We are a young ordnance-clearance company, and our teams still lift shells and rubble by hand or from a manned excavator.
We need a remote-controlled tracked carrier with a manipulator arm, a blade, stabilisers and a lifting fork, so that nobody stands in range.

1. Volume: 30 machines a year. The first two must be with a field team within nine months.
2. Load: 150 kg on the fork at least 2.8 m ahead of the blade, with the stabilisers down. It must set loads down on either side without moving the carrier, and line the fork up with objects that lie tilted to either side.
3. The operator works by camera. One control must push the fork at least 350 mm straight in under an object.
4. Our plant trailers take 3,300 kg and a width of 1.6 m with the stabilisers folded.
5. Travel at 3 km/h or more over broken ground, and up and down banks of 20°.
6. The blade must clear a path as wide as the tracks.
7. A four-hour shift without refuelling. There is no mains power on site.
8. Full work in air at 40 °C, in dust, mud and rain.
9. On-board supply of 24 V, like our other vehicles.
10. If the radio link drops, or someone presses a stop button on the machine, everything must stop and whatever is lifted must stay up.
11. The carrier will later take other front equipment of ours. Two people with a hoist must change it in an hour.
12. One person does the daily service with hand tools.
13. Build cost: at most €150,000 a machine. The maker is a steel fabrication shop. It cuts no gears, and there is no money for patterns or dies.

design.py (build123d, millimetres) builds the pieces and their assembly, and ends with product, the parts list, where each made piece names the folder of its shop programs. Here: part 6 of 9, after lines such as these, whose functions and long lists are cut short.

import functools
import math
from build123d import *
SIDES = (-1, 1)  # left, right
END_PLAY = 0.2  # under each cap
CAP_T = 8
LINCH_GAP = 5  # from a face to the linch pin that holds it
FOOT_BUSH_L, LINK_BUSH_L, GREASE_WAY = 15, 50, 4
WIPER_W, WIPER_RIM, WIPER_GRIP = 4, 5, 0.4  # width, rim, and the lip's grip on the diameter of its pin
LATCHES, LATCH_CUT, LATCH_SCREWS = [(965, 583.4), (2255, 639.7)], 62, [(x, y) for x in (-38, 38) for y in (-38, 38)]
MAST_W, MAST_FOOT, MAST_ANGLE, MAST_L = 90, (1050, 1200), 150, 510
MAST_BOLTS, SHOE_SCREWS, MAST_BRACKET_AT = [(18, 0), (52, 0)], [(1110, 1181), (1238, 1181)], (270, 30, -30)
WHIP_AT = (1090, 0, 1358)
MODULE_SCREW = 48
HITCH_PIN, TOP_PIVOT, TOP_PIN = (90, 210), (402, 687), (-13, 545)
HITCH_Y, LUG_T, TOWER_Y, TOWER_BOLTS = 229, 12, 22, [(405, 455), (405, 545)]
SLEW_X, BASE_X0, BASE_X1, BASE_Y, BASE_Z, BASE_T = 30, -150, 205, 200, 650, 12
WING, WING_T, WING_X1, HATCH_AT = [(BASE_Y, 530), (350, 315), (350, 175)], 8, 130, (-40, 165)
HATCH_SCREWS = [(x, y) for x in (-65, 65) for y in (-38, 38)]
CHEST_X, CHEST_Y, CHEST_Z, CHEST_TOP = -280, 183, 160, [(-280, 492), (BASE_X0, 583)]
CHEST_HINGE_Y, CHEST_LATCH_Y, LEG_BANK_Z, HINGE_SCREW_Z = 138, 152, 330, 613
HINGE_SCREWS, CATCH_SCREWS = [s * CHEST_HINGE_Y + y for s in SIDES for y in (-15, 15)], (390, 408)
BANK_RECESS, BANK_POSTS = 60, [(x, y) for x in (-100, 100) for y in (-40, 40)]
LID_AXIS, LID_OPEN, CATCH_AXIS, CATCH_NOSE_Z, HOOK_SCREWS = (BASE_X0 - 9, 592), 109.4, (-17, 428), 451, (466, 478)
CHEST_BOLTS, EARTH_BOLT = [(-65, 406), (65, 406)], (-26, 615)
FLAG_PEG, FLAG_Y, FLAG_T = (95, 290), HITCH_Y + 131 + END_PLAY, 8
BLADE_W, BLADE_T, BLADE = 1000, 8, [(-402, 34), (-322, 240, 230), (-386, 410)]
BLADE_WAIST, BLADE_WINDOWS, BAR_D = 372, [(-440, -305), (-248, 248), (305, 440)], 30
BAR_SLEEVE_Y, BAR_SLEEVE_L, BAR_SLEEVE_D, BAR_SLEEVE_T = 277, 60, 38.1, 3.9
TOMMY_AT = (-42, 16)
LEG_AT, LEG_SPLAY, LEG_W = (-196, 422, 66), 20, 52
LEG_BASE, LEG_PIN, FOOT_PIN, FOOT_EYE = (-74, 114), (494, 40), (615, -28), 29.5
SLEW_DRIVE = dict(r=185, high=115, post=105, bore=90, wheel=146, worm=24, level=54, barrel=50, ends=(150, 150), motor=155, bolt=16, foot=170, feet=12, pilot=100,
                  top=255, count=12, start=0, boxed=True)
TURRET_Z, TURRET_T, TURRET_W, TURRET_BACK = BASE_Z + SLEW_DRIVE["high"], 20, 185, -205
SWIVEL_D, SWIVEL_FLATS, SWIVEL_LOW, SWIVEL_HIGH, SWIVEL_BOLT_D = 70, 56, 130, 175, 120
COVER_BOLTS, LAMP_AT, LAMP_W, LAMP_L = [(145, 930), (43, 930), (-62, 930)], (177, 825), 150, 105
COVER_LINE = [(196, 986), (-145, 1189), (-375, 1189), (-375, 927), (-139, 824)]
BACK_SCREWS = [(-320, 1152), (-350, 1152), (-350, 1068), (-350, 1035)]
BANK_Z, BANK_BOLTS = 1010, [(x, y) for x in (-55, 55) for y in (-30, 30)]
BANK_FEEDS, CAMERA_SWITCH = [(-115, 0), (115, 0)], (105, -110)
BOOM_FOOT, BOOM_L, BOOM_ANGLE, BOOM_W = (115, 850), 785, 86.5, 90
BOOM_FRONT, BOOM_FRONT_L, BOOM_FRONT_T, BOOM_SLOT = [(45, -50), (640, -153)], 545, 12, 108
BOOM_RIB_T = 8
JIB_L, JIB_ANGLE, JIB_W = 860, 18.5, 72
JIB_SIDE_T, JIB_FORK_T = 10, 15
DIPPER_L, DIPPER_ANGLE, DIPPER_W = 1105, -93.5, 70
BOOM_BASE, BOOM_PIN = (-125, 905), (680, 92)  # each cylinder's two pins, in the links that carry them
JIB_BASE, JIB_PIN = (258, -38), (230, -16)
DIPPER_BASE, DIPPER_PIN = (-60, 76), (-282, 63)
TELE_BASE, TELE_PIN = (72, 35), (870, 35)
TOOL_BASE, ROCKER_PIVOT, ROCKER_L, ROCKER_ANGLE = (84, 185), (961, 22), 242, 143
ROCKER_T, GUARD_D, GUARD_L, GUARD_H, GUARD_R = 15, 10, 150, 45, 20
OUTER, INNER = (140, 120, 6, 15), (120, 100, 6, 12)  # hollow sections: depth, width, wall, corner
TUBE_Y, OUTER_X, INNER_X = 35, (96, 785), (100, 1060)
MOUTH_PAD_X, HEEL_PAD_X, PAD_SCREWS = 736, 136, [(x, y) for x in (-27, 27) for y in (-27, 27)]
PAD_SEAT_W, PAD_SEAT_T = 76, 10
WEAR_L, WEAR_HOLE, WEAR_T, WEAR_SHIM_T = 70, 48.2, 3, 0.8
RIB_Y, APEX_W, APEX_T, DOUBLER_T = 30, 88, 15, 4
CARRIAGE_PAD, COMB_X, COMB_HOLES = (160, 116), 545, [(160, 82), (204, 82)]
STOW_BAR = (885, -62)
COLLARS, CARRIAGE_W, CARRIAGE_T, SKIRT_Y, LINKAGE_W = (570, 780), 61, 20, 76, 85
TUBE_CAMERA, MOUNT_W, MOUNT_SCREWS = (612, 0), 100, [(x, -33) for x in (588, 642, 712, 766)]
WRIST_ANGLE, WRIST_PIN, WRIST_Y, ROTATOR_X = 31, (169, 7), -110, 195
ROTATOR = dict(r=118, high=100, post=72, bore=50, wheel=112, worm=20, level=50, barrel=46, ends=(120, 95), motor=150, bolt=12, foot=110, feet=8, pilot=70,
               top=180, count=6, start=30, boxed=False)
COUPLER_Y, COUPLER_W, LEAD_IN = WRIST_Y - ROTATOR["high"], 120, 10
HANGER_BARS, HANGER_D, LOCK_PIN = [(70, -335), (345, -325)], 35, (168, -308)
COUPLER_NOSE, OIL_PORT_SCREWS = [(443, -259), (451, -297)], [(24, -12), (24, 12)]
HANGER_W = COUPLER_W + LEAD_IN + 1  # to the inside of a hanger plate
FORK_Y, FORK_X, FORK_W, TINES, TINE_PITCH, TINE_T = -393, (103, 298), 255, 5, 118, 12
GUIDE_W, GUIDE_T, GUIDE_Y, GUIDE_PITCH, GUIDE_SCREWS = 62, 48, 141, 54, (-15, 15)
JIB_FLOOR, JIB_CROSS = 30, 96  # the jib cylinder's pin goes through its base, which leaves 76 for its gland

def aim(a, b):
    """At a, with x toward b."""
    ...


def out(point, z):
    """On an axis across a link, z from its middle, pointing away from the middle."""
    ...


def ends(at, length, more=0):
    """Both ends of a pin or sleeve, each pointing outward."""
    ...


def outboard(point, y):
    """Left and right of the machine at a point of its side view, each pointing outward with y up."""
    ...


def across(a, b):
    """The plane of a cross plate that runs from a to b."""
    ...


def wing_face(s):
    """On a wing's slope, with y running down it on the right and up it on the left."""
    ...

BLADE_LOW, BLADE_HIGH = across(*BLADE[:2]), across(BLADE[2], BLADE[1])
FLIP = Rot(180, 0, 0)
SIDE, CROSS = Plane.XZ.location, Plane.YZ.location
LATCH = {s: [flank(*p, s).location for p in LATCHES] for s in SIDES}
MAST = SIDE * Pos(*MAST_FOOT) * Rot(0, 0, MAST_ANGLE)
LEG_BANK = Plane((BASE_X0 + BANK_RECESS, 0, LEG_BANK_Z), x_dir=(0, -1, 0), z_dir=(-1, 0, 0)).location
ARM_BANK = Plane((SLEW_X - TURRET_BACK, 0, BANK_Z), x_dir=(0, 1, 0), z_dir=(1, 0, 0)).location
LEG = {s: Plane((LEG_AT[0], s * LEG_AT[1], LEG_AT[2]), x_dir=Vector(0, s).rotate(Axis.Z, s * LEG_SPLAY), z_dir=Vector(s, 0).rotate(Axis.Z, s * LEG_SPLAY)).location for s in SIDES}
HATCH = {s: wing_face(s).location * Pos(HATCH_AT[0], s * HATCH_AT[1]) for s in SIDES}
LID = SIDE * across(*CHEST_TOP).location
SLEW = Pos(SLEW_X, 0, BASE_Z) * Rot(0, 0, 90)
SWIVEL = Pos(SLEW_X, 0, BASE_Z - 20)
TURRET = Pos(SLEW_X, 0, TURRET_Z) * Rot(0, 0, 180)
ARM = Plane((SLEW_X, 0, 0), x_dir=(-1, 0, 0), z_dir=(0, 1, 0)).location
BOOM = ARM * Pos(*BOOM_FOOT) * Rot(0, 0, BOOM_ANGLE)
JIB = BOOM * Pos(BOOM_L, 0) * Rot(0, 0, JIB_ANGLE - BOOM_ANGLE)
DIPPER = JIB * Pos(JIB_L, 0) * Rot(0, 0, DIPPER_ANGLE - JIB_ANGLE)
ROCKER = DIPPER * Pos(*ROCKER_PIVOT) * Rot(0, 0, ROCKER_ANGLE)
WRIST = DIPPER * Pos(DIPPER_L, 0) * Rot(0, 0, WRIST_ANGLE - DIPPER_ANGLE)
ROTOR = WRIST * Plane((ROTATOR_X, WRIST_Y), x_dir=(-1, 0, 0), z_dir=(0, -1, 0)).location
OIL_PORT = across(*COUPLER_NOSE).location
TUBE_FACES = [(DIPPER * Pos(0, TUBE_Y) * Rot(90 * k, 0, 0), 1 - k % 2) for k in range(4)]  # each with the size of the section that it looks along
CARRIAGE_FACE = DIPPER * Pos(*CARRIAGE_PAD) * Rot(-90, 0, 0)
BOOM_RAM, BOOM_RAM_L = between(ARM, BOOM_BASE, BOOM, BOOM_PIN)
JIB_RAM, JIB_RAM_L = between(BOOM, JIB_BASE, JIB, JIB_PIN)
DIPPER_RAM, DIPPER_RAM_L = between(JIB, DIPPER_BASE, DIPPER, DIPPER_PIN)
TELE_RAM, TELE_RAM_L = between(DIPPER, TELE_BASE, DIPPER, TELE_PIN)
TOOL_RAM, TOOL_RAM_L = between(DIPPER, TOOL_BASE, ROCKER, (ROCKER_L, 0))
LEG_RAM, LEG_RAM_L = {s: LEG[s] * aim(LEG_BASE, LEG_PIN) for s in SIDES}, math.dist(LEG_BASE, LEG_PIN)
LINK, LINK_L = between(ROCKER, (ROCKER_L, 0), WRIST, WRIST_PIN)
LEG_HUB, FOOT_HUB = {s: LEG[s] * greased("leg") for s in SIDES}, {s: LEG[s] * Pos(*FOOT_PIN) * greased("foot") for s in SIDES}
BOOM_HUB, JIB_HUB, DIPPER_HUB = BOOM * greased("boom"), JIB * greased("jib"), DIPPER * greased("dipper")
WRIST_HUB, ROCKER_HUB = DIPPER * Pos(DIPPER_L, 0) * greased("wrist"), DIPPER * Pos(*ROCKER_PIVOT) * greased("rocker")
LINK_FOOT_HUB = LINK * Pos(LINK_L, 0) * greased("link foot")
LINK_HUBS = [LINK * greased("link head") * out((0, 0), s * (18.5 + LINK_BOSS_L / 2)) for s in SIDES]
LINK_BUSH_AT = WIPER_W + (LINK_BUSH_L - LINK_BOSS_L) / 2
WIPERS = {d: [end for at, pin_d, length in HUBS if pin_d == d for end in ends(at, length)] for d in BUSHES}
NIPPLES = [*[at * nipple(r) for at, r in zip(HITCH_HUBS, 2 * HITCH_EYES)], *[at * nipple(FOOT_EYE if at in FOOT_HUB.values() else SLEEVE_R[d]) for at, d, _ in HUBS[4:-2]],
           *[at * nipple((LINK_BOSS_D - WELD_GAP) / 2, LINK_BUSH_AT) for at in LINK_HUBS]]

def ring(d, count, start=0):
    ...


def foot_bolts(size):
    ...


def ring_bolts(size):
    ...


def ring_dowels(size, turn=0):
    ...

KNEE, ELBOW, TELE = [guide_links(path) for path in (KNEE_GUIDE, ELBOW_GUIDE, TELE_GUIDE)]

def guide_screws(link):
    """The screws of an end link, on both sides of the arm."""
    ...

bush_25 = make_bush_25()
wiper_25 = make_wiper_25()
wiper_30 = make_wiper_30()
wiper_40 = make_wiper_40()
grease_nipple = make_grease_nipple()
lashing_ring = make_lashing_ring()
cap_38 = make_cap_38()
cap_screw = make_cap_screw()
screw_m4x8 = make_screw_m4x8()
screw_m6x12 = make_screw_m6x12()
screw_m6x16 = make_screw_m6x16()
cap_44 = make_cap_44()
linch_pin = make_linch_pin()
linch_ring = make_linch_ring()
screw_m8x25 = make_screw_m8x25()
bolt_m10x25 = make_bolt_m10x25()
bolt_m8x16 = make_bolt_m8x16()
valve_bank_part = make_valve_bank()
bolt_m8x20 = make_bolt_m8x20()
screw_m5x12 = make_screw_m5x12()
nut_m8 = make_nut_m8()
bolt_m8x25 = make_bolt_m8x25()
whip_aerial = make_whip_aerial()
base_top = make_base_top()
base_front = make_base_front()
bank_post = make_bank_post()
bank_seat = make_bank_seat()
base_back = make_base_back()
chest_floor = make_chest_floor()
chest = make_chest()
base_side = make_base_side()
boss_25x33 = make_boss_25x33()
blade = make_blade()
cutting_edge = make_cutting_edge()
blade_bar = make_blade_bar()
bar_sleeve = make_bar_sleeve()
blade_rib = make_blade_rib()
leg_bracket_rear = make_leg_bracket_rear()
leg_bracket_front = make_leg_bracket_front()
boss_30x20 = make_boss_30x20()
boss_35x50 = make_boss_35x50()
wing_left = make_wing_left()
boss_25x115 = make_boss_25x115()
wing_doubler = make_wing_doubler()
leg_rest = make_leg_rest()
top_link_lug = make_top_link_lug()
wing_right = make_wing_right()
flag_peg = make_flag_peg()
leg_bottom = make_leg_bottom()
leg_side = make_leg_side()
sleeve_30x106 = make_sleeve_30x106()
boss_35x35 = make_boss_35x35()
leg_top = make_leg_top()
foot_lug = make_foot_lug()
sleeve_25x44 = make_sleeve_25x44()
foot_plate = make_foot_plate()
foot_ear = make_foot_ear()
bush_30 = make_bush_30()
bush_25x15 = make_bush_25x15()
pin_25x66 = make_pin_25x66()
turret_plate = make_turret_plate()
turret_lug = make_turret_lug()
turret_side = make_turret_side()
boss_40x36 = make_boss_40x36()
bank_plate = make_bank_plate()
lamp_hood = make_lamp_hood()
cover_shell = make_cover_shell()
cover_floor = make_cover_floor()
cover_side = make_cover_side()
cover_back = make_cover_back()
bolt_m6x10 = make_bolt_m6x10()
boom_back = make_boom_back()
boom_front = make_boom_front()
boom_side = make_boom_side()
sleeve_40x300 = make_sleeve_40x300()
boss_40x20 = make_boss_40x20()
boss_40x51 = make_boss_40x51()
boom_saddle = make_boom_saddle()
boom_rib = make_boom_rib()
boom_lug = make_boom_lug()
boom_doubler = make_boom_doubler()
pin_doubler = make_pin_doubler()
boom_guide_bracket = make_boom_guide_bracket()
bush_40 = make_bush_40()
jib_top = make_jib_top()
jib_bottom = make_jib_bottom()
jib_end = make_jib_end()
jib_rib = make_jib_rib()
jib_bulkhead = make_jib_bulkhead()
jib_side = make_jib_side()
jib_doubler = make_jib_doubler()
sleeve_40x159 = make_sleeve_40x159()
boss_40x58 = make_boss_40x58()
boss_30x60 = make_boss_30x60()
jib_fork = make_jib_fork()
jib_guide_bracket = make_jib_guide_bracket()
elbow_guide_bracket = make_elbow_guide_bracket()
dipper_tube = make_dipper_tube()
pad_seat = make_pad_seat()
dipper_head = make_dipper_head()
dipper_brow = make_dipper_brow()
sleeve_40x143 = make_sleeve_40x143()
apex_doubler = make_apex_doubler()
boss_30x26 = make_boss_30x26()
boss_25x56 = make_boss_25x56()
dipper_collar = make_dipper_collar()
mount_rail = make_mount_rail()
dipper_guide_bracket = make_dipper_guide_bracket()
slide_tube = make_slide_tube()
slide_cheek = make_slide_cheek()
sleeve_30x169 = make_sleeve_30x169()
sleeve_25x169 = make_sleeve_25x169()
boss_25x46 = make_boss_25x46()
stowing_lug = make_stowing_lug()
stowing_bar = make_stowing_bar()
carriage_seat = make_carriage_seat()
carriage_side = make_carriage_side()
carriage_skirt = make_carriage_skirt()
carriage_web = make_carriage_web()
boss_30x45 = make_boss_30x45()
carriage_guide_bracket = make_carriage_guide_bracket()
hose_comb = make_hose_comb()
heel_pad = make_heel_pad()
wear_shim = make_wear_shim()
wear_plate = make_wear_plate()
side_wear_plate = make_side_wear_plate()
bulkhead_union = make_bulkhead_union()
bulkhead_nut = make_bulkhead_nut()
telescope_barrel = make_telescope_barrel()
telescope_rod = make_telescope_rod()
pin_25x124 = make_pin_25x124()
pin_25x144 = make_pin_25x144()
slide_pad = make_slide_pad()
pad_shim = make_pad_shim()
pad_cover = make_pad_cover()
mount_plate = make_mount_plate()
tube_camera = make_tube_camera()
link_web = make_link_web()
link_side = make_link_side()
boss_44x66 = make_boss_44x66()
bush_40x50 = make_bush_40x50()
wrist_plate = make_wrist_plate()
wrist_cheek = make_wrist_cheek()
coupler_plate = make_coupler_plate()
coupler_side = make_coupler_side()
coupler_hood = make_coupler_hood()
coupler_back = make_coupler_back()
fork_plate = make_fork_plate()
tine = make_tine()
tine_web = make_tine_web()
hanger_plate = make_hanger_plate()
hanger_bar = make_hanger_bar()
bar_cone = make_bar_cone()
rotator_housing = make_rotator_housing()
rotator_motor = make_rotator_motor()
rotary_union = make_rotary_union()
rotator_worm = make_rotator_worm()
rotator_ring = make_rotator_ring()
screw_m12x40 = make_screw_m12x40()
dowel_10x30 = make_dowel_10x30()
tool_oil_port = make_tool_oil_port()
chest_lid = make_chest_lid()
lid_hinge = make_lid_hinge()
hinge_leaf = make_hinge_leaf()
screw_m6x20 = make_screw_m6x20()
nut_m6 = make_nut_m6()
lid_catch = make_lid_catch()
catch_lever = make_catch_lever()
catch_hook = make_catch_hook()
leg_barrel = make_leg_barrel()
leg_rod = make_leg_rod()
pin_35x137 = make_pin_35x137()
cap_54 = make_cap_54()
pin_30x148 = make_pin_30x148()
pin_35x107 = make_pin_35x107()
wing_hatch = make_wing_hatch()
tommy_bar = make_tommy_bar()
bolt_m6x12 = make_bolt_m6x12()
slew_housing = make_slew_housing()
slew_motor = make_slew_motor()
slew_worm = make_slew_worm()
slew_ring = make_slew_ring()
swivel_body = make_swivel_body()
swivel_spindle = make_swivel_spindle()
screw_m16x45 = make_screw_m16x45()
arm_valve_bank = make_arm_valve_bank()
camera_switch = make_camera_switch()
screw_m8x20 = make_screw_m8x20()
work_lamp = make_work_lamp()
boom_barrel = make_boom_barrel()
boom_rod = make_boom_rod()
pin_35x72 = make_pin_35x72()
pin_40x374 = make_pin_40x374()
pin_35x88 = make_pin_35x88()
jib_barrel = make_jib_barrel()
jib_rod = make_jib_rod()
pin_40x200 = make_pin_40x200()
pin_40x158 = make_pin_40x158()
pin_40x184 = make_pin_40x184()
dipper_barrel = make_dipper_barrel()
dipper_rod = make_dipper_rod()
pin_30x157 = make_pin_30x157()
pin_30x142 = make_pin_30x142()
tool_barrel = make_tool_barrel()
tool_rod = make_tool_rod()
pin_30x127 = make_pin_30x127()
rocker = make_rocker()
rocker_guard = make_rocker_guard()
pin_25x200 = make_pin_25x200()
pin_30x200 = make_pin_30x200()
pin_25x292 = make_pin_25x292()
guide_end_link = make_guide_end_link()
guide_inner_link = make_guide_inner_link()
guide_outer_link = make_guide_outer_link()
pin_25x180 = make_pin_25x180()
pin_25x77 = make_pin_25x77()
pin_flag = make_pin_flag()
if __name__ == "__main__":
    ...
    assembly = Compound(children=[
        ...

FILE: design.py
        *[at * Pos(*q, 4) * screw_m4x8 for s in SIDES for at in LATCH[s] for q in LATCH_SCREWS],  # Screw M4x8
        *[MAST * out(p, s * (MAST_W / 2 + 8)) * bolt_m8x25 for p in MAST_BOLTS for s in SIDES],  # Bolt M8x25
        Pos(*WHIP_AT) * whip_aerial,  # Whip aerial-1
        Pos(*WHIP_AT) * Pos(0, 0, -6) * FLIP * nut_m8,  # Nut M8-4
        Pos(0, 0, BASE_Z) * base_top,  # Base top-1
        Pos(BASE_X0 + BASE_T / 2, 0) * base_front,  # Base front-1
        *[LEG_BANK * Pos(*p) * bank_post for p in BANK_POSTS],  # Bank post
        Pos(BASE_X1 - BASE_T / 2, 0) * base_back,  # Base back-1
        Pos() * chest_floor,  # Chest floor-1
        Pos() * chest,  # Chest-1
        *[SIDE * Pos(0, 0, s * (BASE_Y - BASE_T / 2)) * base_side for s in SIDES],  # Base side
        *[SIDE * out(p, s * (HITCH_Y - 49)) * boss_25x33 for s in SIDES for p in (HITCH_PIN, TOP_PIN)],  # Boss 25x33
        Pos() * blade,  # Blade-1
        SIDE * BLADE_LOW.location * cutting_edge,  # Cutting edge-1
        SIDE * BLADE_HIGH.location * Pos(-BAR_D / 2, 0, BLADE_T / 2) * Rot(0, 0, 90) * blade_bar,  # Blade bar-1
        *[SIDE * BLADE_HIGH.location * Pos(-BAR_D / 2, s * BAR_SLEEVE_Y, BLADE_T / 2) * Rot(0, 0, 90) * bar_sleeve for s in SIDES],  # Bar sleeve
        Pos() * blade_rib,  # Blade rib-1
        LEG[-1] * Pos(0, 0, -(LEG_W + 8)) * leg_bracket_rear,  # Leg bracket rear-1
        LEG[-1] * Pos(0, 0, (LEG_W + 8)) * leg_bracket_front,  # Leg bracket front-1
        *[LEG[-1] * out((0, 0), s * (LEG_W + 2)) * boss_30x20 for s in SIDES],  # Boss 30x20
        *[LEG[-1] * out(LEG_BASE, s * 18.5) * boss_35x50 for s in SIDES],  # Boss 35x50
        Pos() * wing_left,  # Wing left-1
        SIDE * out(HITCH_PIN, (HITCH_Y + 16)) * boss_25x115,  # Boss 25x115-1
        SIDE * Pos(0, 0, (WING[2][0] + WING_T / 2 + 3)) * wing_doubler,  # Wing doubler-1
        wing_face(-1).location * Pos(-148, -38, BAR_D / 2) * leg_rest,  # Leg rest-1
        SIDE * Pos(0, 0, (HITCH_Y + 22)) * top_link_lug,  # Top link lug-1
        wing_face(-1).location * Pos(88, -135) * lashing_ring,  # Lashing ring-5
        LEG[1] * Pos(0, 0, (LEG_W + 8)) * leg_bracket_rear,  # Leg bracket rear-2
        LEG[1] * Pos(0, 0, -(LEG_W + 8)) * leg_bracket_front,  # Leg bracket front-2
        *[LEG[1] * out((0, 0), s * (LEG_W + 2)) * boss_30x20 for s in SIDES],  # Boss 30x20
        *[LEG[1] * out(LEG_BASE, s * 18.5) * boss_35x50 for s in SIDES],  # Boss 35x50
        Pos() * wing_right,  # Wing right-1
        SIDE * out(HITCH_PIN, -(HITCH_Y + 16)) * boss_25x115,  # Boss 25x115-2
        SIDE * Pos(0, 0, -(WING[2][0] + WING_T / 2 + 3)) * wing_doubler,  # Wing doubler-2
        *[at * flag_peg for at in outboard(FLAG_PEG, WING[2][0] + WING_T / 2)],  # Flag peg
        wing_face(1).location * Pos(-148, 38, BAR_D / 2) * leg_rest,  # Leg rest-2
        SIDE * Pos(0, 0, -(HITCH_Y + 22)) * top_link_lug,  # Top link lug-2
        wing_face(1).location * Pos(88, 135) * Rot(0, 0, 180) * lashing_ring,  # Lashing ring-6
        LEG[-1] * leg_bottom,  # Leg bottom-1
        *[LEG[-1] * Pos(0, 0, s * (LEG_W - 4)) * leg_side for s in SIDES],  # Leg side
        LEG_HUB[-1] * sleeve_30x106,  # Sleeve 30x106-1
        *[LEG[-1] * out(LEG_PIN, s * 18.5) * boss_35x35 for s in SIDES],  # Boss 35x35
        LEG[-1] * leg_top,  # Leg top-1
        LEG[-1] * foot_lug,  # Foot lug-1
        FOOT_HUB[-1] * sleeve_25x44,  # Sleeve 25x44-1
        LEG[-1] * Pos(*FOOT_PIN) * foot_plate,  # Foot plate-1
        *[LEG[-1] * Pos(*FOOT_PIN, s * 28) * foot_ear for s in SIDES],  # Foot ear
        *[at * bush_30 for at in ends(LEG_HUB[-1], 106, -WIPER_W)],  # Bush 30
        *[at * bush_25x15 for at in ends(FOOT_HUB[-1], 44, -WIPER_W)],  # Bush 25x15
        LEG[-1] * Pos(*FOOT_PIN) * pin_25x66,  # Pin 25x66-1
        *[at * cap_38 for at in ends(LEG[-1] * Pos(*FOOT_PIN), 66, END_PLAY)],  # Cap 38
        *[at * cap_screw for at in ends(LEG[-1] * Pos(*FOOT_PIN), 66, END_PLAY + CAP_T)],  # Cap screw
        LEG[1] * leg_bottom,  # Leg bottom-2
        *[LEG[1] * Pos(0, 0, s * (LEG_W - 4)) * leg_side for s in SIDES],  # Leg side
        LEG_HUB[1] * sleeve_30x106,  # Sleeve 30x106-2
        *[LEG[1] * out(LEG_PIN, s * 18.5) * boss_35x35 for s in SIDES],  # Boss 35x35
        LEG[1] * leg_top,  # Leg top-2
        LEG[1] * foot_lug,  # Foot lug-2
        FOOT_HUB[1] * sleeve_25x44,  # Sleeve 25x44-2
        LEG[1] * Pos(*FOOT_PIN) * foot_plate,  # Foot plate-2
        *[LEG[1] * Pos(*FOOT_PIN, s * 28) * foot_ear for s in SIDES],  # Foot ear
        *[at * bush_30 for at in ends(LEG_HUB[1], 106, -WIPER_W)],  # Bush 30
        *[at * bush_25x15 for at in ends(FOOT_HUB[1], 44, -WIPER_W)],  # Bush 25x15
        LEG[1] * Pos(*FOOT_PIN) * pin_25x66,  # Pin 25x66-2
        *[at * cap_38 for at in ends(LEG[1] * Pos(*FOOT_PIN), 66, END_PLAY)],  # Cap 38
        *[at * cap_screw for at in ends(LEG[1] * Pos(*FOOT_PIN), 66, END_PLAY + CAP_T)],  # Cap screw
        TURRET * turret_plate,  # Turret plate-1
        *[ARM * Pos(0, 0, s * 28.5) * turret_lug for s in SIDES],  # Turret lug
        *[ARM * Pos(0, 0, s * (TURRET_W - 7.5)) * turret_side for s in SIDES],  # Turret side
        *[ARM * out(BOOM_FOOT, s * 151) * boss_40x36 for s in SIDES],  # Boss 40x36
        ARM_BANK * bank_plate,  # Bank plate-1
        *[ARM * Pos(*LAMP_AT, s * LAMP_W) * lamp_hood for s in SIDES],  # Lamp hood
        ARM * cover_shell,  # Cover shell-1
        ARM * across(*COVER_LINE[3:]).location * FLIP * cover_floor,  # Cover floor-1
        *[ARM * Pos(0, 0, s * (TURRET_W + 2)) * cover_side for s in SIDES],  # Cover side
        ARM * cover_back,  # Cover back-1
        *[ARM * out(p, s * (TURRET_W + 4)) * bolt_m6x10 for p in BACK_SCREWS for s in SIDES],  # Bolt M6x10
        BOOM * boom_back,  # Boom back-1
        BOOM * across(*BOOM_FRONT).location * boom_front,  # Boom front-1
        *[BOOM * Pos(0, 0, s * (BOOM_W - 5)) * boom_side for s in SIDES],  # Boom side
        BOOM_HUB * sleeve_40x300,  # Sleeve 40x300-1
        *[BOOM * out((BOOM_L, 0), s * (BOOM_W - 10)) * boss_40x20 for s in SIDES],  # Boss 40x20
        *[BOOM * out(JIB_BASE, s * (JIB_CROSS / 2 + 1)) * boss_40x51 for s in SIDES],  # Boss 40x51
        BOOM * boom_saddle,  # Boom saddle-1
        *[BOOM * Pos(0, 0, s * (BOOM_SLOT + BOOM_RIB_T) / 2) * boom_rib for s in SIDES],  # Boom rib
        *[BOOM * Pos(0, 0, s * 34) * boom_lug for s in SIDES],  # Boom lug
        *[BOOM * Pos(0, 0, s * (BOOM_W + 2)) * boom_doubler for s in SIDES],  # Boom doubler
        *[BOOM * aim(JIB_BASE, (0, 0)) * Pos(0, 0, s * (BOOM_W + DOUBLER_T / 2)) * pin_doubler for s in SIDES],  # Pin doubler
        *[ARM * KNEE[0] * Pos(GUIDE_PITCH / 2, 0) * Rot(0, 90 - 90 * s, 180) * boom_guide_bracket for s in SIDES],  # Boom guide bracket
        *[at * bush_40 for at in ends(BOOM_HUB, 300, -WIPER_W)],  # Bush 40
        JIB * jib_top,  # Jib top-1
        JIB * jib_bottom,  # Jib bottom-1
        JIB * jib_end,  # Jib end-1
        *[JIB * Pos(0, 0, s * RIB_Y) * jib_rib for s in SIDES],  # Jib rib
        JIB * jib_bulkhead,  # Jib bulkhead-1
        *[JIB * Pos(0, 0, s * (JIB_W - JIB_SIDE_T / 2)) * jib_side for s in SIDES],  # Jib side
        *[JIB * Pos(0, 0, s * (JIB_W + 3)) * jib_doubler for s in SIDES],  # Jib doubler
        *[JIB * aim(JIB_PIN, (JIB_L, 0)) * Pos(0, 0, s * (JIB_W + DOUBLER_T / 2)) * pin_doubler for s in SIDES],  # Pin doubler
        JIB_HUB * sleeve_40x159,  # Sleeve 40x159-1
        *[JIB * out(JIB_PIN, s * 21) * boss_40x58 for s in SIDES],  # Boss 40x58
        *[JIB * out(DIPPER_BASE, s * 18.5) * boss_30x60 for s in SIDES],  # Boss 30x60
        *[JIB * Pos(0, 0, s * (JIB_W + JIB_FORK_T / 2)) * jib_fork for s in SIDES],  # Jib fork
        *[JIB * out((JIB_L, 0), s * JIB_W) * boss_40x20 for s in SIDES],  # Boss 40x20
        *[ARM * KNEE[-1] * Pos(GUIDE_PITCH / 2, 0) * Rot(0, 90 - 90 * s, 180) * jib_guide_bracket for s in SIDES],  # Jib guide bracket
        *[ARM * ELBOW[0] * Pos(GUIDE_PITCH / 2, 0) * Rot(0, 90 - 90 * s, 180) * elbow_guide_bracket for s in SIDES],  # Elbow guide bracket
        *[at * bush_40 for at in ends(JIB_HUB, 159, -WIPER_W)],  # Bush 40

        DIPPER * Pos(0, TUBE_Y) * dipper_tube,  # Dipper tube-1
        *[at * Pos(MOUTH_PAD_X, 0, OUTER[k] / 2) * pad_seat for at, k in TUBE_FACES],  # Pad seat
        *[DIPPER * Pos(0, 0, s * (DIPPER_W - 5)) * dipper_head for s in SIDES],  # Dipper head
        DIPPER * dipper_brow,  # Dipper brow-1
        DIPPER_HUB * sleeve_40x143,  # Sleeve 40x143-1
        *[DIPPER * Pos(0, 0, s * (DIPPER_W - 10 - APEX_T / 2)) * apex_doubler for s in SIDES],  # Apex doubler
        *[DIPPER * out(DIPPER_PIN, s * (DIPPER_W - 25)) * boss_30x26 for s in SIDES],  # Boss 30x26
        *[DIPPER * out(TELE_BASE, s * 16) * boss_25x56 for s in SIDES],  # Boss 25x56
        *[DIPPER * Pos(x, TUBE_Y) * dipper_collar for x in COLLARS],  # Dipper collar
        *[DIPPER * Pos(0, 0, s * (MOUNT_W - 5)) * mount_rail for s in SIDES],  # Mount rail
        *[ARM * at * Pos(GUIDE_PITCH / 2, 0) * Rot(0, 90 - 90 * s, 0) * dipper_guide_bracket for at in (ELBOW[-1], TELE[0]) for s in SIDES],  # Dipper guide bracket
        DIPPER * Pos(0, TUBE_Y) * slide_tube,  # Slide tube-1
        *[DIPPER * Pos(0, 0, s * (INNER[1] / 2 + 5)) * slide_cheek for s in SIDES],  # Slide cheek
        WRIST_HUB * sleeve_30x169,  # Sleeve 30x169-1
        ROCKER_HUB * sleeve_25x169,  # Sleeve 25x169-1
        *[DIPPER * out(TELE_PIN, s * 16) * boss_25x46 for s in SIDES],  # Boss 25x46
        *[DIPPER * Pos(0, 0, s * 30) * stowing_lug for s in SIDES],  # Stowing lug
        DIPPER * Pos(*STOW_BAR) * Rot(0, 90, 0) * stowing_bar,  # Stowing bar-1
        DIPPER * carriage_seat,  # Carriage seat-1
        *[DIPPER * Pos(0, 0, s * (CARRIAGE_W - CARRIAGE_T / 2)) * carriage_side for s in SIDES],  # Carriage side
        *[DIPPER * Pos(0, 0, s * (CARRIAGE_W + CARRIAGE_T / 2)) * carriage_skirt for s in SIDES],  # Carriage skirt
        CARRIAGE_FACE * carriage_web,  # Carriage web-1
        *[DIPPER * out(TOOL_BASE, s * 18.5) * boss_30x45 for s in SIDES],  # Boss 30x45
        *[ARM * TELE[-1] * Pos(GUIDE_PITCH / 2, 0) * Rot(0, 90 - 90 * s, 0) * carriage_guide_bracket for s in SIDES],  # Carriage guide bracket
        *[DIPPER * Pos(COMB_X, 0, s * CARRIAGE_W) * Rot(0, 90 - 90 * s, 0) * hose_comb for s in SIDES],  # Hose comb
        *[at * bush_30 for at in ends(WRIST_HUB, 169, -WIPER_W)],  # Bush 30
        *[at * bush_25 for at in ends(ROCKER_HUB, 169, -WIPER_W)],  # Bush 25
        *[at * Pos(HEEL_PAD_X, 0, INNER[k] / 2) * heel_pad for at, k in TUBE_FACES],  # Heel pad
        *[at * Pos(HEEL_PAD_X, 0, INNER[k] / 2) * wear_shim for at, k in TUBE_FACES],  # Wear shim
        *[at * Pos(HEEL_PAD_X, 0, INNER[k] / 2 + WEAR_SHIM_T) * wear_plate for at, k in TUBE_FACES[1::2]],  # Wear plate
        *[at * Pos(HEEL_PAD_X, 0, INNER[k] / 2 + WEAR_SHIM_T) * side_wear_plate for at, k in TUBE_FACES[::2]],  # Side wear plate
        *[at * Pos(MOUTH_PAD_X, 0, OUTER[k] / 2 - OUTER[2]) * FLIP * wear_shim for at, k in TUBE_FACES],  # Wear shim
        *[at * Pos(MOUTH_PAD_X, 0, OUTER[k] / 2 - OUTER[2] - WEAR_SHIM_T) * FLIP * wear_plate for at, k in TUBE_FACES[1::2]],  # Wear plate
        *[at * Pos(MOUTH_PAD_X, 0, OUTER[k] / 2 - OUTER[2] - WEAR_SHIM_T) * FLIP * side_wear_plate for at, k in TUBE_FACES[::2]],  # Side wear plate
        *[DIPPER * Pos(COMB_X - 3, y, s * z) * Rot(0, -90, 0) * bulkhead_union for s in SIDES for y, z in COMB_HOLES],  # Bulkhead union
        *[DIPPER * Pos(COMB_X + 3, y, s * z) * Rot(0, -90, 0) * bulkhead_nut for s in SIDES for y, z in COMB_HOLES],  # Bulkhead nut
        TELE_RAM * telescope_barrel,  # Telescope barrel-1
        TELE_RAM * Pos(TELE_RAM_L, 0) * telescope_rod,  # Telescope rod-1
        DIPPER * Pos(*TELE_PIN) * pin_25x124,  # Pin 25x124-1
        *[at * cap_38 for at in ends(DIPPER * Pos(*TELE_PIN), 124, END_PLAY)],  # Cap 38
        *[at * cap_screw for at in ends(DIPPER * Pos(*TELE_PIN), 124, END_PLAY + CAP_T)],  # Cap screw
        *[at * bush_40 for at in ends(DIPPER_HUB, 143, -WIPER_W)],  # Bush 40
        DIPPER * Pos(*TELE_BASE) * pin_25x144,  # Pin 25x144-1
        *[at * cap_38 for at in ends(DIPPER * Pos(*TELE_BASE), 144, END_PLAY)],  # Cap 38
        *[at * cap_screw for at in ends(DIPPER * Pos(*TELE_BASE), 144, END_PLAY + CAP_T)],  # Cap screw
        *[at * Pos(MOUTH_PAD_X, 0, OUTER[k] / 2) * slide_pad for at, k in TUBE_FACES],  # Slide pad
        *[at * Pos(MOUTH_PAD_X, 0, OUTER[k] / 2 + PAD_SEAT_T) * pad_shim for at, k in TUBE_FACES],  # Pad shim
        *[at * Pos(MOUTH_PAD_X, 0, OUTER[k] / 2 + PAD_SEAT_T) * pad_cover for at, k in TUBE_FACES],  # Pad cover
        *[at * Pos(MOUTH_PAD_X + x, y, OUTER[k] / 2 + 2 * PAD_SEAT_T) * bolt_m8x20 for at, k in TUBE_FACES for x, y in PAD_SCREWS],  # Bolt M8x20
        CARRIAGE_FACE * Pos(0, 0, -1) * slide_pad,  # Slide pad-5
        *[CARRIAGE_FACE * Pos(0, 0, PAD_SEAT_T - k) * pad_shim for k in (1, 0)],  # Pad shim
        CARRIAGE_FACE * Pos(0, 0, PAD_SEAT_T) * pad_cover,  # Pad cover-5
        *[CARRIAGE_FACE * Pos(*p, 2 * PAD_SEAT_T) * bolt_m8x20 for p in PAD_SCREWS],  # Bolt M8x20
        *[DIPPER * Pos(0, 0, s * (MOUNT_W + 4)) * mount_plate for s in SIDES],  # Mount plate
        *[DIPPER * out(p, s * (MOUNT_W + 8)) * screw_m6x16 for p in MOUNT_SCREWS for s in SIDES],  # Screw M6x16
        DIPPER * Pos(*TUBE_CAMERA, MOUNT_W + 8) * Rot(0, 0, 66) * tube_camera,  # Tube camera-1
        DIPPER * Pos(*TUBE_CAMERA, MOUNT_W + 18) * bolt_m8x20,  # Bolt M8x20-29
        LINK * link_web,  # Link web-1
        *[LINK * Pos(0, 0, s * 69) * link_side for s in SIDES],  # Link side
        LINK_FOOT_HUB * sleeve_30x169,  # Sleeve 30x169-2
        *[at * boss_44x66 for at in LINK_HUBS],  # Boss 44x66
        *[at * Pos(0, 0, LINK_BUSH_AT + LINK_BUSH_L / 2) * bush_40x50 for at in LINK_HUBS],  # Bush 40x50
        *[at * bush_30 for at in ends(LINK_FOOT_HUB, 169, -WIPER_W)],  # Bush 30
        ROTOR * wrist_plate,  # Wrist plate-1
        *[WRIST * Pos(0, 0, s * (LINKAGE_W + 7.5)) * wrist_cheek for s in SIDES],  # Wrist cheek
        ROTOR * Pos(0, 0, ROTATOR["high"]) * coupler_plate,  # Coupler plate-1
        *[WRIST * Pos(0, 0, s * (COUPLER_W - 7.5)) * coupler_side for s in SIDES],  # Coupler side
        WRIST * coupler_hood,  # Coupler hood-1
        WRIST * coupler_back,  # Coupler back-1
        WRIST * fork_plate,  # Fork plate-1
        *[WRIST * Pos(0, 0, (k - TINES // 2) * TINE_PITCH) * tine for k in range(TINES)],  # Tine
        *[WRIST * Pos(0, 0, (k + 0.5 - TINES // 2) * TINE_PITCH) * tine_web for k in range(TINES - 1)],  # Tine web
        *[WRIST * Pos(0, 0, s * (HANGER_W + 7.5)) * hanger_plate for s in SIDES],  # Hanger plate
        *[WRIST * Pos(*p) * Rot(0, 90, 0) * hanger_bar for p in HANGER_BARS],  # Hanger bar
        *[WRIST * out(p, s * HANGER_W) * FLIP * bar_cone for s in SIDES for p in HANGER_BARS],  # Bar cone
        ROTOR * rotator_housing,  # Rotator housing-1
        ROTOR * rotator_motor,  # Rotator motor-1
        ROTOR * rotary_union,  # Rotary union-1
        ROTOR * rotator_worm,  # Rotator worm-1
        ROTOR * rotator_ring,  # Rotator ring-1
        *[ROTOR * Pos(*p, -15) * FLIP * screw_m12x40 for p in foot_bolts(ROTATOR)],  # Screw M12x40
        *[ROTOR * Pos(*p, ROTATOR["high"] - 18) * dowel_10x30 for p in ring_dowels(ROTATOR)],  # Dowel 10x30
        *[ROTOR * Pos(*p, ROTATOR["high"] + 15) * screw_m12x40 for p in ring_bolts(ROTATOR)],  # Screw M12x40
        WRIST * OIL_PORT * tool_oil_port,  # Tool oil port-1
        *[WRIST * OIL_PORT * Pos(*p, 3) * screw_m6x16 for p in OIL_PORT_SCREWS],  # Screw M6x16
        LEG_BANK * valve_bank_part,  # Valve bank-2
        LEG_BANK * bank_seat,  # Bank seat-1
        *[LEG_BANK * Pos(*p, -8) * FLIP * bolt_m8x20 for p in BANK_BOLTS],  # Bolt M8x20
        *[LEG_BANK * Pos(*p, -8) * FLIP * bolt_m8x25 for p in BANK_POSTS],  # Bolt M8x25
        Pos() * chest_lid,  # Chest lid-1
        *[Pos(0, s * CHEST_HINGE_Y) * lid_hinge for s in SIDES],  # Lid hinge
        *[Pos(0, s * CHEST_HINGE_Y) * hinge_leaf for s in SIDES],  # Hinge leaf
        *[LID * Pos(120, y, 10) * screw_m6x20 for y in HINGE_SCREWS],  # Screw M6x20
        *[LID * Pos(120, y, 0) * FLIP * nut_m6 for y in HINGE_SCREWS],  # Nut M6
        *[CROSS * Pos(y, HINGE_SCREW_Z, BASE_X0 - 6) * FLIP * screw_m6x16 for y in HINGE_SCREWS],  # Screw M6x16
        *[Pos(CHEST_X, s * CHEST_LATCH_Y) * lid_catch for s in SIDES],  # Lid catch
        *[CROSS * Pos(s * CHEST_LATCH_Y, z, CHEST_X - 4) * FLIP * screw_m4x8 for s in SIDES for z in CATCH_SCREWS],  # Screw M4x8
        *[Pos(CHEST_X, s * CHEST_LATCH_Y) * catch_lever for s in SIDES],  # Catch lever
        *[Pos(CHEST_X, s * CHEST_LATCH_Y) * catch_hook for s in SIDES],  # Catch hook
        *[CROSS * Pos(s * CHEST_LATCH_Y, z, CHEST_X - 9) * FLIP * screw_m4x8 for s in SIDES for z in HOOK_SCREWS],  # Screw M4x8
        *[CROSS * Pos(*p, CHEST_X) * FLIP * bolt_m6x10 for p in CHEST_BOLTS],  # Bolt M6x10
        CROSS * Pos(*EARTH_BOLT, BASE_X0) * FLIP * bolt_m6x10,  # Bolt M6x10-11
        LEG_RAM[-1] * leg_barrel,  # Leg barrel-1
        LEG_RAM[-1] * Pos(LEG_RAM_L, 0) * leg_rod,  # Leg rod-1
        LEG[-1] * Pos(*LEG_BASE) * pin_35x137,  # Pin 35x137-1
        *[at * cap_54 for at in ends(LEG[-1] * Pos(*LEG_BASE), 137, END_PLAY)],  # Cap 54
        *[at * cap_screw for at in ends(LEG[-1] * Pos(*LEG_BASE), 137, END_PLAY + CAP_T)],  # Cap screw
        LEG[-1] * pin_30x148,  # Pin 30x148-1
        *[at * cap_44 for at in ends(LEG[-1], 148, END_PLAY)],  # Cap 44
        *[at * cap_screw for at in ends(LEG[-1], 148, END_PLAY + CAP_T)],  # Cap screw
        LEG[-1] * Pos(*LEG_PIN) * pin_35x107,  # Pin 35x107-1
        *[at * cap_54 for at in ends(LEG[-1] * Pos(*LEG_PIN), 107, END_PLAY)],  # Cap 54
        *[at * cap_screw for at in ends(LEG[-1] * Pos(*LEG_PIN), 107, END_PLAY + CAP_T)],  # Cap screw
        HATCH[-1] * wing_hatch,  # Wing hatch-1
        *[HATCH[-1] * Pos(*p, 4) * bolt_m6x12 for p in HATCH_SCREWS],  # Bolt M6x12
        HATCH[-1] * Pos(*TOMMY_AT, 4) * tommy_bar,  # Tommy bar-1
        HATCH[-1] * Pos(*TOMMY_AT, 9) * bolt_m6x10,  # Bolt M6x10-12
        LEG_RAM[1] * leg_barrel,  # Leg barrel-2
        LEG_RAM[1] * Pos(LEG_RAM_L, 0) * leg_rod,  # Leg rod-2
        LEG[1] * Pos(*LEG_BASE) * pin_35x137,  # Pin 35x137-2
        *[at * cap_54 for at in ends(LEG[1] * Pos(*LEG_BASE), 137, END_PLAY)],  # Cap 54
        *[at * cap_screw for at in ends(LEG[1] * Pos(*LEG_BASE), 137, END_PLAY + CAP_T)],  # Cap screw
        LEG[1] * pin_30x148,  # Pin 30x148-2
        *[at * cap_44 for at in ends(LEG[1], 148, END_PLAY)],  # Cap 44
        *[at * cap_screw for at in ends(LEG[1], 148, END_PLAY + CAP_T)],  # Cap screw
        LEG[1] * Pos(*LEG_PIN) * pin_35x107,  # Pin 35x107-2
        *[at * cap_54 for at in ends(LEG[1] * Pos(*LEG_PIN), 107, END_PLAY)],  # Cap 54
        *[at * cap_screw for at in ends(LEG[1] * Pos(*LEG_PIN), 107, END_PLAY + CAP_T)],  # Cap screw
        HATCH[1] * wing_hatch,  # Wing hatch-2
        *[HATCH[1] * Pos(*p, 4) * bolt_m6x12 for p in HATCH_SCREWS],  # Bolt M6x12
        SLEW * slew_housing,  # Slew housing-1
        SLEW * slew_motor,  # Slew motor-1
        SLEW * slew_worm,  # Slew worm-1
        SLEW * slew_ring,  # Slew ring-1
        SWIVEL * swivel_body,  # Swivel body-1
        SWIVEL * swivel_spindle,  # Swivel spindle-1
        *[SWIVEL * Pos(*p, -12) * FLIP * screw_m8x25 for p in ring(SWIVEL_BOLT_D, 4, 45)],  # Screw M8x25
        *[SLEW * Pos(*p, -20) * FLIP * screw_m16x45 for p in foot_bolts(SLEW_DRIVE)],  # Screw M16x45
        *[SLEW * Pos(*p, SLEW_DRIVE["high"] - 18) * dowel_10x30 for p in ring_dowels(SLEW_DRIVE)],  # Dowel 10x30
        *[TURRET * Pos(*p, TURRET_T) * screw_m16x45 for p in ring_bolts(SLEW_DRIVE)],  # Screw M16x45
        ARM_BANK * arm_valve_bank,  # Arm valve bank-1
        ARM_BANK * Pos(*CAMERA_SWITCH, -8) * FLIP * camera_switch,  # Camera switch-1
        *[ARM_BANK * Pos(*CAMERA_SWITCH, -12) * FLIP * Pos(s * MODULE_SCREW, 0) * screw_m4x8 for s in SIDES],  # Screw M4x8
        *[ARM_BANK * Pos(*p, -8) * FLIP * screw_m8x20 for p in BANK_BOLTS],  # Screw M8x20
        *[ARM * Pos(*LAMP_AT, s * LAMP_W) * work_lamp for s in SIDES],  # Work lamp
        *[ARM * Pos(*LAMP_AT, s * LAMP_W) * Pos(LAMP_L - 60, 40) * Rot(-90, 0, 0) * screw_m6x12 for s in SIDES],  # Screw M6x12
        BOOM_RAM * FLIP * boom_barrel,  # Boom barrel-1
        BOOM_RAM * FLIP * Pos(BOOM_RAM_L, 0) * boom_rod,  # Boom rod-1
        ARM * Pos(*BOOM_BASE) * pin_35x72,  # Pin 35x72-3
        *[at * cap_54 for at in ends(ARM * Pos(*BOOM_BASE), 72, END_PLAY)],  # Cap 54
        *[at * cap_screw for at in ends(ARM * Pos(*BOOM_BASE), 72, END_PLAY + CAP_T)],  # Cap screw
        BOOM * pin_40x374,  # Pin 40x374-1
        *[at * cap_54 for at in ends(BOOM, 374, END_PLAY)],  # Cap 54
        *[at * cap_screw for at in ends(BOOM, 374, END_PLAY + CAP_T)],  # Cap screw
        BOOM * Pos(*BOOM_PIN) * pin_35x88,  # Pin 35x88-1
        *[at * cap_54 for at in ends(BOOM * Pos(*BOOM_PIN), 88, END_PLAY)],  # Cap 54
        *[at * cap_screw for at in ends(BOOM * Pos(*BOOM_PIN), 88, END_PLAY + CAP_T)],  # Cap screw
        JIB_RAM * jib_barrel,  # Jib barrel-1
        JIB_RAM * Pos(JIB_RAM_L, 0) * jib_rod,  # Jib rod-1
        BOOM * Pos(*JIB_BASE) * pin_40x200,  # Pin 40x200-1
        *[at * cap_54 for at in ends(BOOM * Pos(*JIB_BASE), 200, END_PLAY)],  # Cap 54
        *[at * cap_screw for at in ends(BOOM * Pos(*JIB_BASE), 200, END_PLAY + CAP_T)],  # Cap screw
        JIB * pin_40x200,  # Pin 40x200-2
        *[at * cap_54 for at in ends(JIB, 200, END_PLAY)],  # Cap 54
        *[at * cap_screw for at in ends(JIB, 200, END_PLAY + CAP_T)],  # Cap screw
        JIB * Pos(*JIB_PIN) * pin_40x158,  # Pin 40x158-1
        *[at * cap_54 for at in ends(JIB * Pos(*JIB_PIN), 158, END_PLAY)],  # Cap 54
        *[at * cap_screw for at in ends(JIB * Pos(*JIB_PIN), 158, END_PLAY + CAP_T)],  # Cap screw
        DIPPER * pin_40x184,  # Pin 40x184-1
        *[at * cap_54 for at in ends(DIPPER, 184, END_PLAY)],  # Cap 54
        *[at * cap_screw for at in ends(DIPPER, 184, END_PLAY + CAP_T)],  # Cap screw
        DIPPER_RAM * dipper_barrel,  # Dipper barrel-1
        DIPPER_RAM * Pos(DIPPER_RAM_L, 0) * dipper_rod,  # Dipper rod-1
        JIB * Pos(*DIPPER_BASE) * pin_30x157,  # Pin 30x157-1
        *[at * cap_44 for at in ends(JIB * Pos(*DIPPER_BASE), 157, END_PLAY)],  # Cap 44
        *[at * cap_screw for at in ends(JIB * Pos(*DIPPER_BASE), 157, END_PLAY + CAP_T)],  # Cap screw
        DIPPER * Pos(*DIPPER_PIN) * pin_30x142,  # Pin 30x142-1
        *[at * cap_44 for at in ends(DIPPER * Pos(*DIPPER_PIN), 142, END_PLAY)],  # Cap 44
        *[at * cap_screw for at in ends(DIPPER * Pos(*DIPPER_PIN), 142, END_PLAY + CAP_T)],  # Cap screw
        TOOL_RAM * tool_barrel,  # Tool barrel-1
        TOOL_RAM * Pos(TOOL_RAM_L, 0) * tool_rod,  # Tool rod-1
        DIPPER * Pos(*TOOL_BASE) * pin_30x127,  # Pin 30x127-1
        *[at * cap_44 for at in ends(DIPPER * Pos(*TOOL_BASE), 127, END_PLAY)],  # Cap 44
        *[at * cap_screw for at in ends(DIPPER * Pos(*TOOL_BASE), 127, END_PLAY + CAP_T)],  # Cap screw
        *[ROCKER * Pos(0, 0, s * (LINKAGE_W + ROCKER_T / 2)) * rocker for s in SIDES],  # Rocker
        ROCKER * out((ROCKER_L / 2, 0), -LINKAGE_W - ROCKER_T) * rocker_guard,  # Rocker guard-1
        ROCKER * pin_25x200,  # Pin 25x200-1
        *[at * cap_38 for at in ends(ROCKER, 200, END_PLAY)],  # Cap 38
        *[at * cap_screw for at in ends(ROCKER, 200, END_PLAY + CAP_T)],  # Cap screw
        LINK * pin_40x200,  # Pin 40x200-3
        *[at * cap_54 for at in ends(LINK, 200, END_PLAY)],  # Cap 54
        *[at * cap_screw for at in ends(LINK, 200, END_PLAY + CAP_T)],  # Cap screw
        WRIST * pin_30x200,  # Pin 30x200-1
        *[at * cap_44 for at in ends(WRIST, 200, END_PLAY)],  # Cap 44
        *[at * cap_screw for at in ends(WRIST, 200, END_PLAY + CAP_T)],  # Cap screw
        WRIST * Pos(*WRIST_PIN) * pin_30x200,  # Pin 30x200-2
        *[at * cap_44 for at in ends(WRIST * Pos(*WRIST_PIN), 200, END_PLAY)],  # Cap 44
        *[at * cap_screw for at in ends(WRIST * Pos(*WRIST_PIN), 200, END_PLAY + CAP_T)],  # Cap screw
        WRIST * Pos(*LOCK_PIN) * pin_25x292,  # Pin 25x292-1
        WRIST * out(LOCK_PIN, -HANGER_W - 15 - LINCH_GAP) * Rot(0, 0, 180) * linch_pin,  # Linch pin-3
        WRIST * out(LOCK_PIN, -HANGER_W - 15 - LINCH_GAP) * Rot(0, 0, 180) * linch_ring,  # Linch ring-3
        *[ARM * out(p, s * (TURRET_W + 4)) * bolt_m8x16 for p in COVER_BOLTS for s in SIDES],  # Bolt M8x16
        ARM * Pos(0, 0, -GUIDE_Y) * KNEE[0] * guide_end_link,  # Guide end link-1
        *[ARM * Pos(0, 0, -GUIDE_Y) * at * guide_inner_link for at in KNEE[1::2]],  # Guide inner link
        *[ARM * Pos(0, 0, -GUIDE_Y) * at * guide_outer_link for at in KNEE[2:-1:2]],  # Guide outer link
        ARM * Pos(0, 0, -GUIDE_Y) * KNEE[-1] * guide_end_link,  # Guide end link-2
        ARM * Pos(0, 0, GUIDE_Y) * KNEE[0] * guide_end_link,  # Guide end link-3
        *[ARM * Pos(0, 0, GUIDE_Y) * at * guide_inner_link for at in KNEE[1::2]],  # Guide inner link
        *[ARM * Pos(0, 0, GUIDE_Y) * at * guide_outer_link for at in KNEE[2:-1:2]],  # Guide outer link
        ARM * Pos(0, 0, GUIDE_Y) * KNEE[-1] * guide_end_link,  # Guide end link-4
        *[at * screw_m5x12 for at in guide_screws(KNEE[0])],  # Screw M5x12
        *[at * screw_m5x12 for at in guide_screws(KNEE[-1])],  # Screw M5x12
        ARM * Pos(0, 0, -GUIDE_Y) * ELBOW[0] * guide_end_link,  # Guide end link-5
        *[ARM * Pos(0, 0, -GUIDE_Y) * at * guide_inner_link for at in ELBOW[1::2]],  # Guide inner link
        *[ARM * Pos(0, 0, -GUIDE_Y) * at * guide_outer_link for at in ELBOW[2:-1:2]],  # Guide outer link
        ARM * Pos(0, 0, -GUIDE_Y) * ELBOW[-1] * guide_end_link,  # Guide end link-6
        ARM * Pos(0, 0, GUIDE_Y) * ELBOW[0] * guide_end_link,  # Guide end link-7
        *[ARM * Pos(0, 0, GUIDE_Y) * at * guide_inner_link for at in ELBOW[1::2]],  # Guide inner link
        *[ARM * Pos(0, 0, GUIDE_Y) * at * guide_outer_link for at in ELBOW[2:-1:2]],  # Guide outer link
        ARM * Pos(0, 0, GUIDE_Y) * ELBOW[-1] * guide_end_link,  # Guide end link-8
        *[at * screw_m5x12 for at in guide_screws(ELBOW[0])],  # Screw M5x12
        *[at * screw_m5x12 for at in guide_screws(ELBOW[-1])],  # Screw M5x12
        ARM * Pos(0, 0, -GUIDE_Y) * TELE[0] * guide_end_link,  # Guide end link-9
        *[ARM * Pos(0, 0, -GUIDE_Y) * at * guide_inner_link for at in TELE[1::2]],  # Guide inner link
        *[ARM * Pos(0, 0, -GUIDE_Y) * at * guide_outer_link for at in TELE[2:-1:2]],  # Guide outer link
        ARM * Pos(0, 0, -GUIDE_Y) * TELE[-1] * guide_end_link,  # Guide end link-10
        ARM * Pos(0, 0, GUIDE_Y) * TELE[0] * guide_end_link,  # Guide end link-11
        *[ARM * Pos(0, 0, GUIDE_Y) * at * guide_inner_link for at in TELE[1::2]],  # Guide inner link
        *[ARM * Pos(0, 0, GUIDE_Y) * at * guide_outer_link for at in TELE[2:-1:2]],  # Guide outer link
        ARM * Pos(0, 0, GUIDE_Y) * TELE[-1] * guide_end_link,  # Guide end link-12
        *[at * screw_m5x12 for at in guide_screws(TELE[0])],  # Screw M5x12
        *[at * screw_m5x12 for at in guide_screws(TELE[-1])],  # Screw M5x12
        SIDE * Pos(*HITCH_PIN, (HITCH_Y + 41)) * pin_25x180,  # Pin 25x180-1
        SIDE * Pos(*TOP_PIN, (HITCH_Y - 10.5)) * pin_25x77,  # Pin 25x77-1
        *[at * cap_38 for at in ends(SIDE * Pos(*TOP_PIN, (HITCH_Y - 10.5)), 77, END_PLAY)],  # Cap 38
        *[at * cap_screw for at in ends(SIDE * Pos(*TOP_PIN, (HITCH_Y - 10.5)), 77, END_PLAY + CAP_T)],  # Cap screw
        SIDE * Pos(*HITCH_PIN, -(HITCH_Y + 41)) * pin_25x180,  # Pin 25x180-2
        *[SIDE * Pos(0, 0, -s * (FLAG_Y + FLAG_T / 2)) * pin_flag for s in SIDES],  # Pin flag
        *[at * bolt_m10x25 for at in outboard(HITCH_PIN, FLAG_Y + FLAG_T)],  # Bolt M10x25
        *[at * linch_pin for at in outboard(FLAG_PEG, FLAG_Y + FLAG_T + LINCH_GAP)],  # Linch pin
        *[at * linch_ring for at in outboard(FLAG_PEG, FLAG_Y + FLAG_T + LINCH_GAP)],  # Linch ring
        SIDE * Pos(*TOP_PIN, -(HITCH_Y - 10.5)) * pin_25x77,  # Pin 25x77-2
        *[at * cap_38 for at in ends(SIDE * Pos(*TOP_PIN, -(HITCH_Y - 10.5)), 77, END_PLAY)],  # Cap 38
        *[at * cap_screw for at in ends(SIDE * Pos(*TOP_PIN, -(HITCH_Y - 10.5)), 77, END_PLAY + CAP_T)],  # Cap screw
        *[at * wiper_25 for at in WIPERS[25]],  # Wiper 25
        *[at * wiper_30 for at in WIPERS[30]],  # Wiper 30
        *[at * wiper_40 for at in WIPERS[40]],  # Wiper 40
        *[at * grease_nipple for at in NIPPLES],  # Grease nipple
    ])
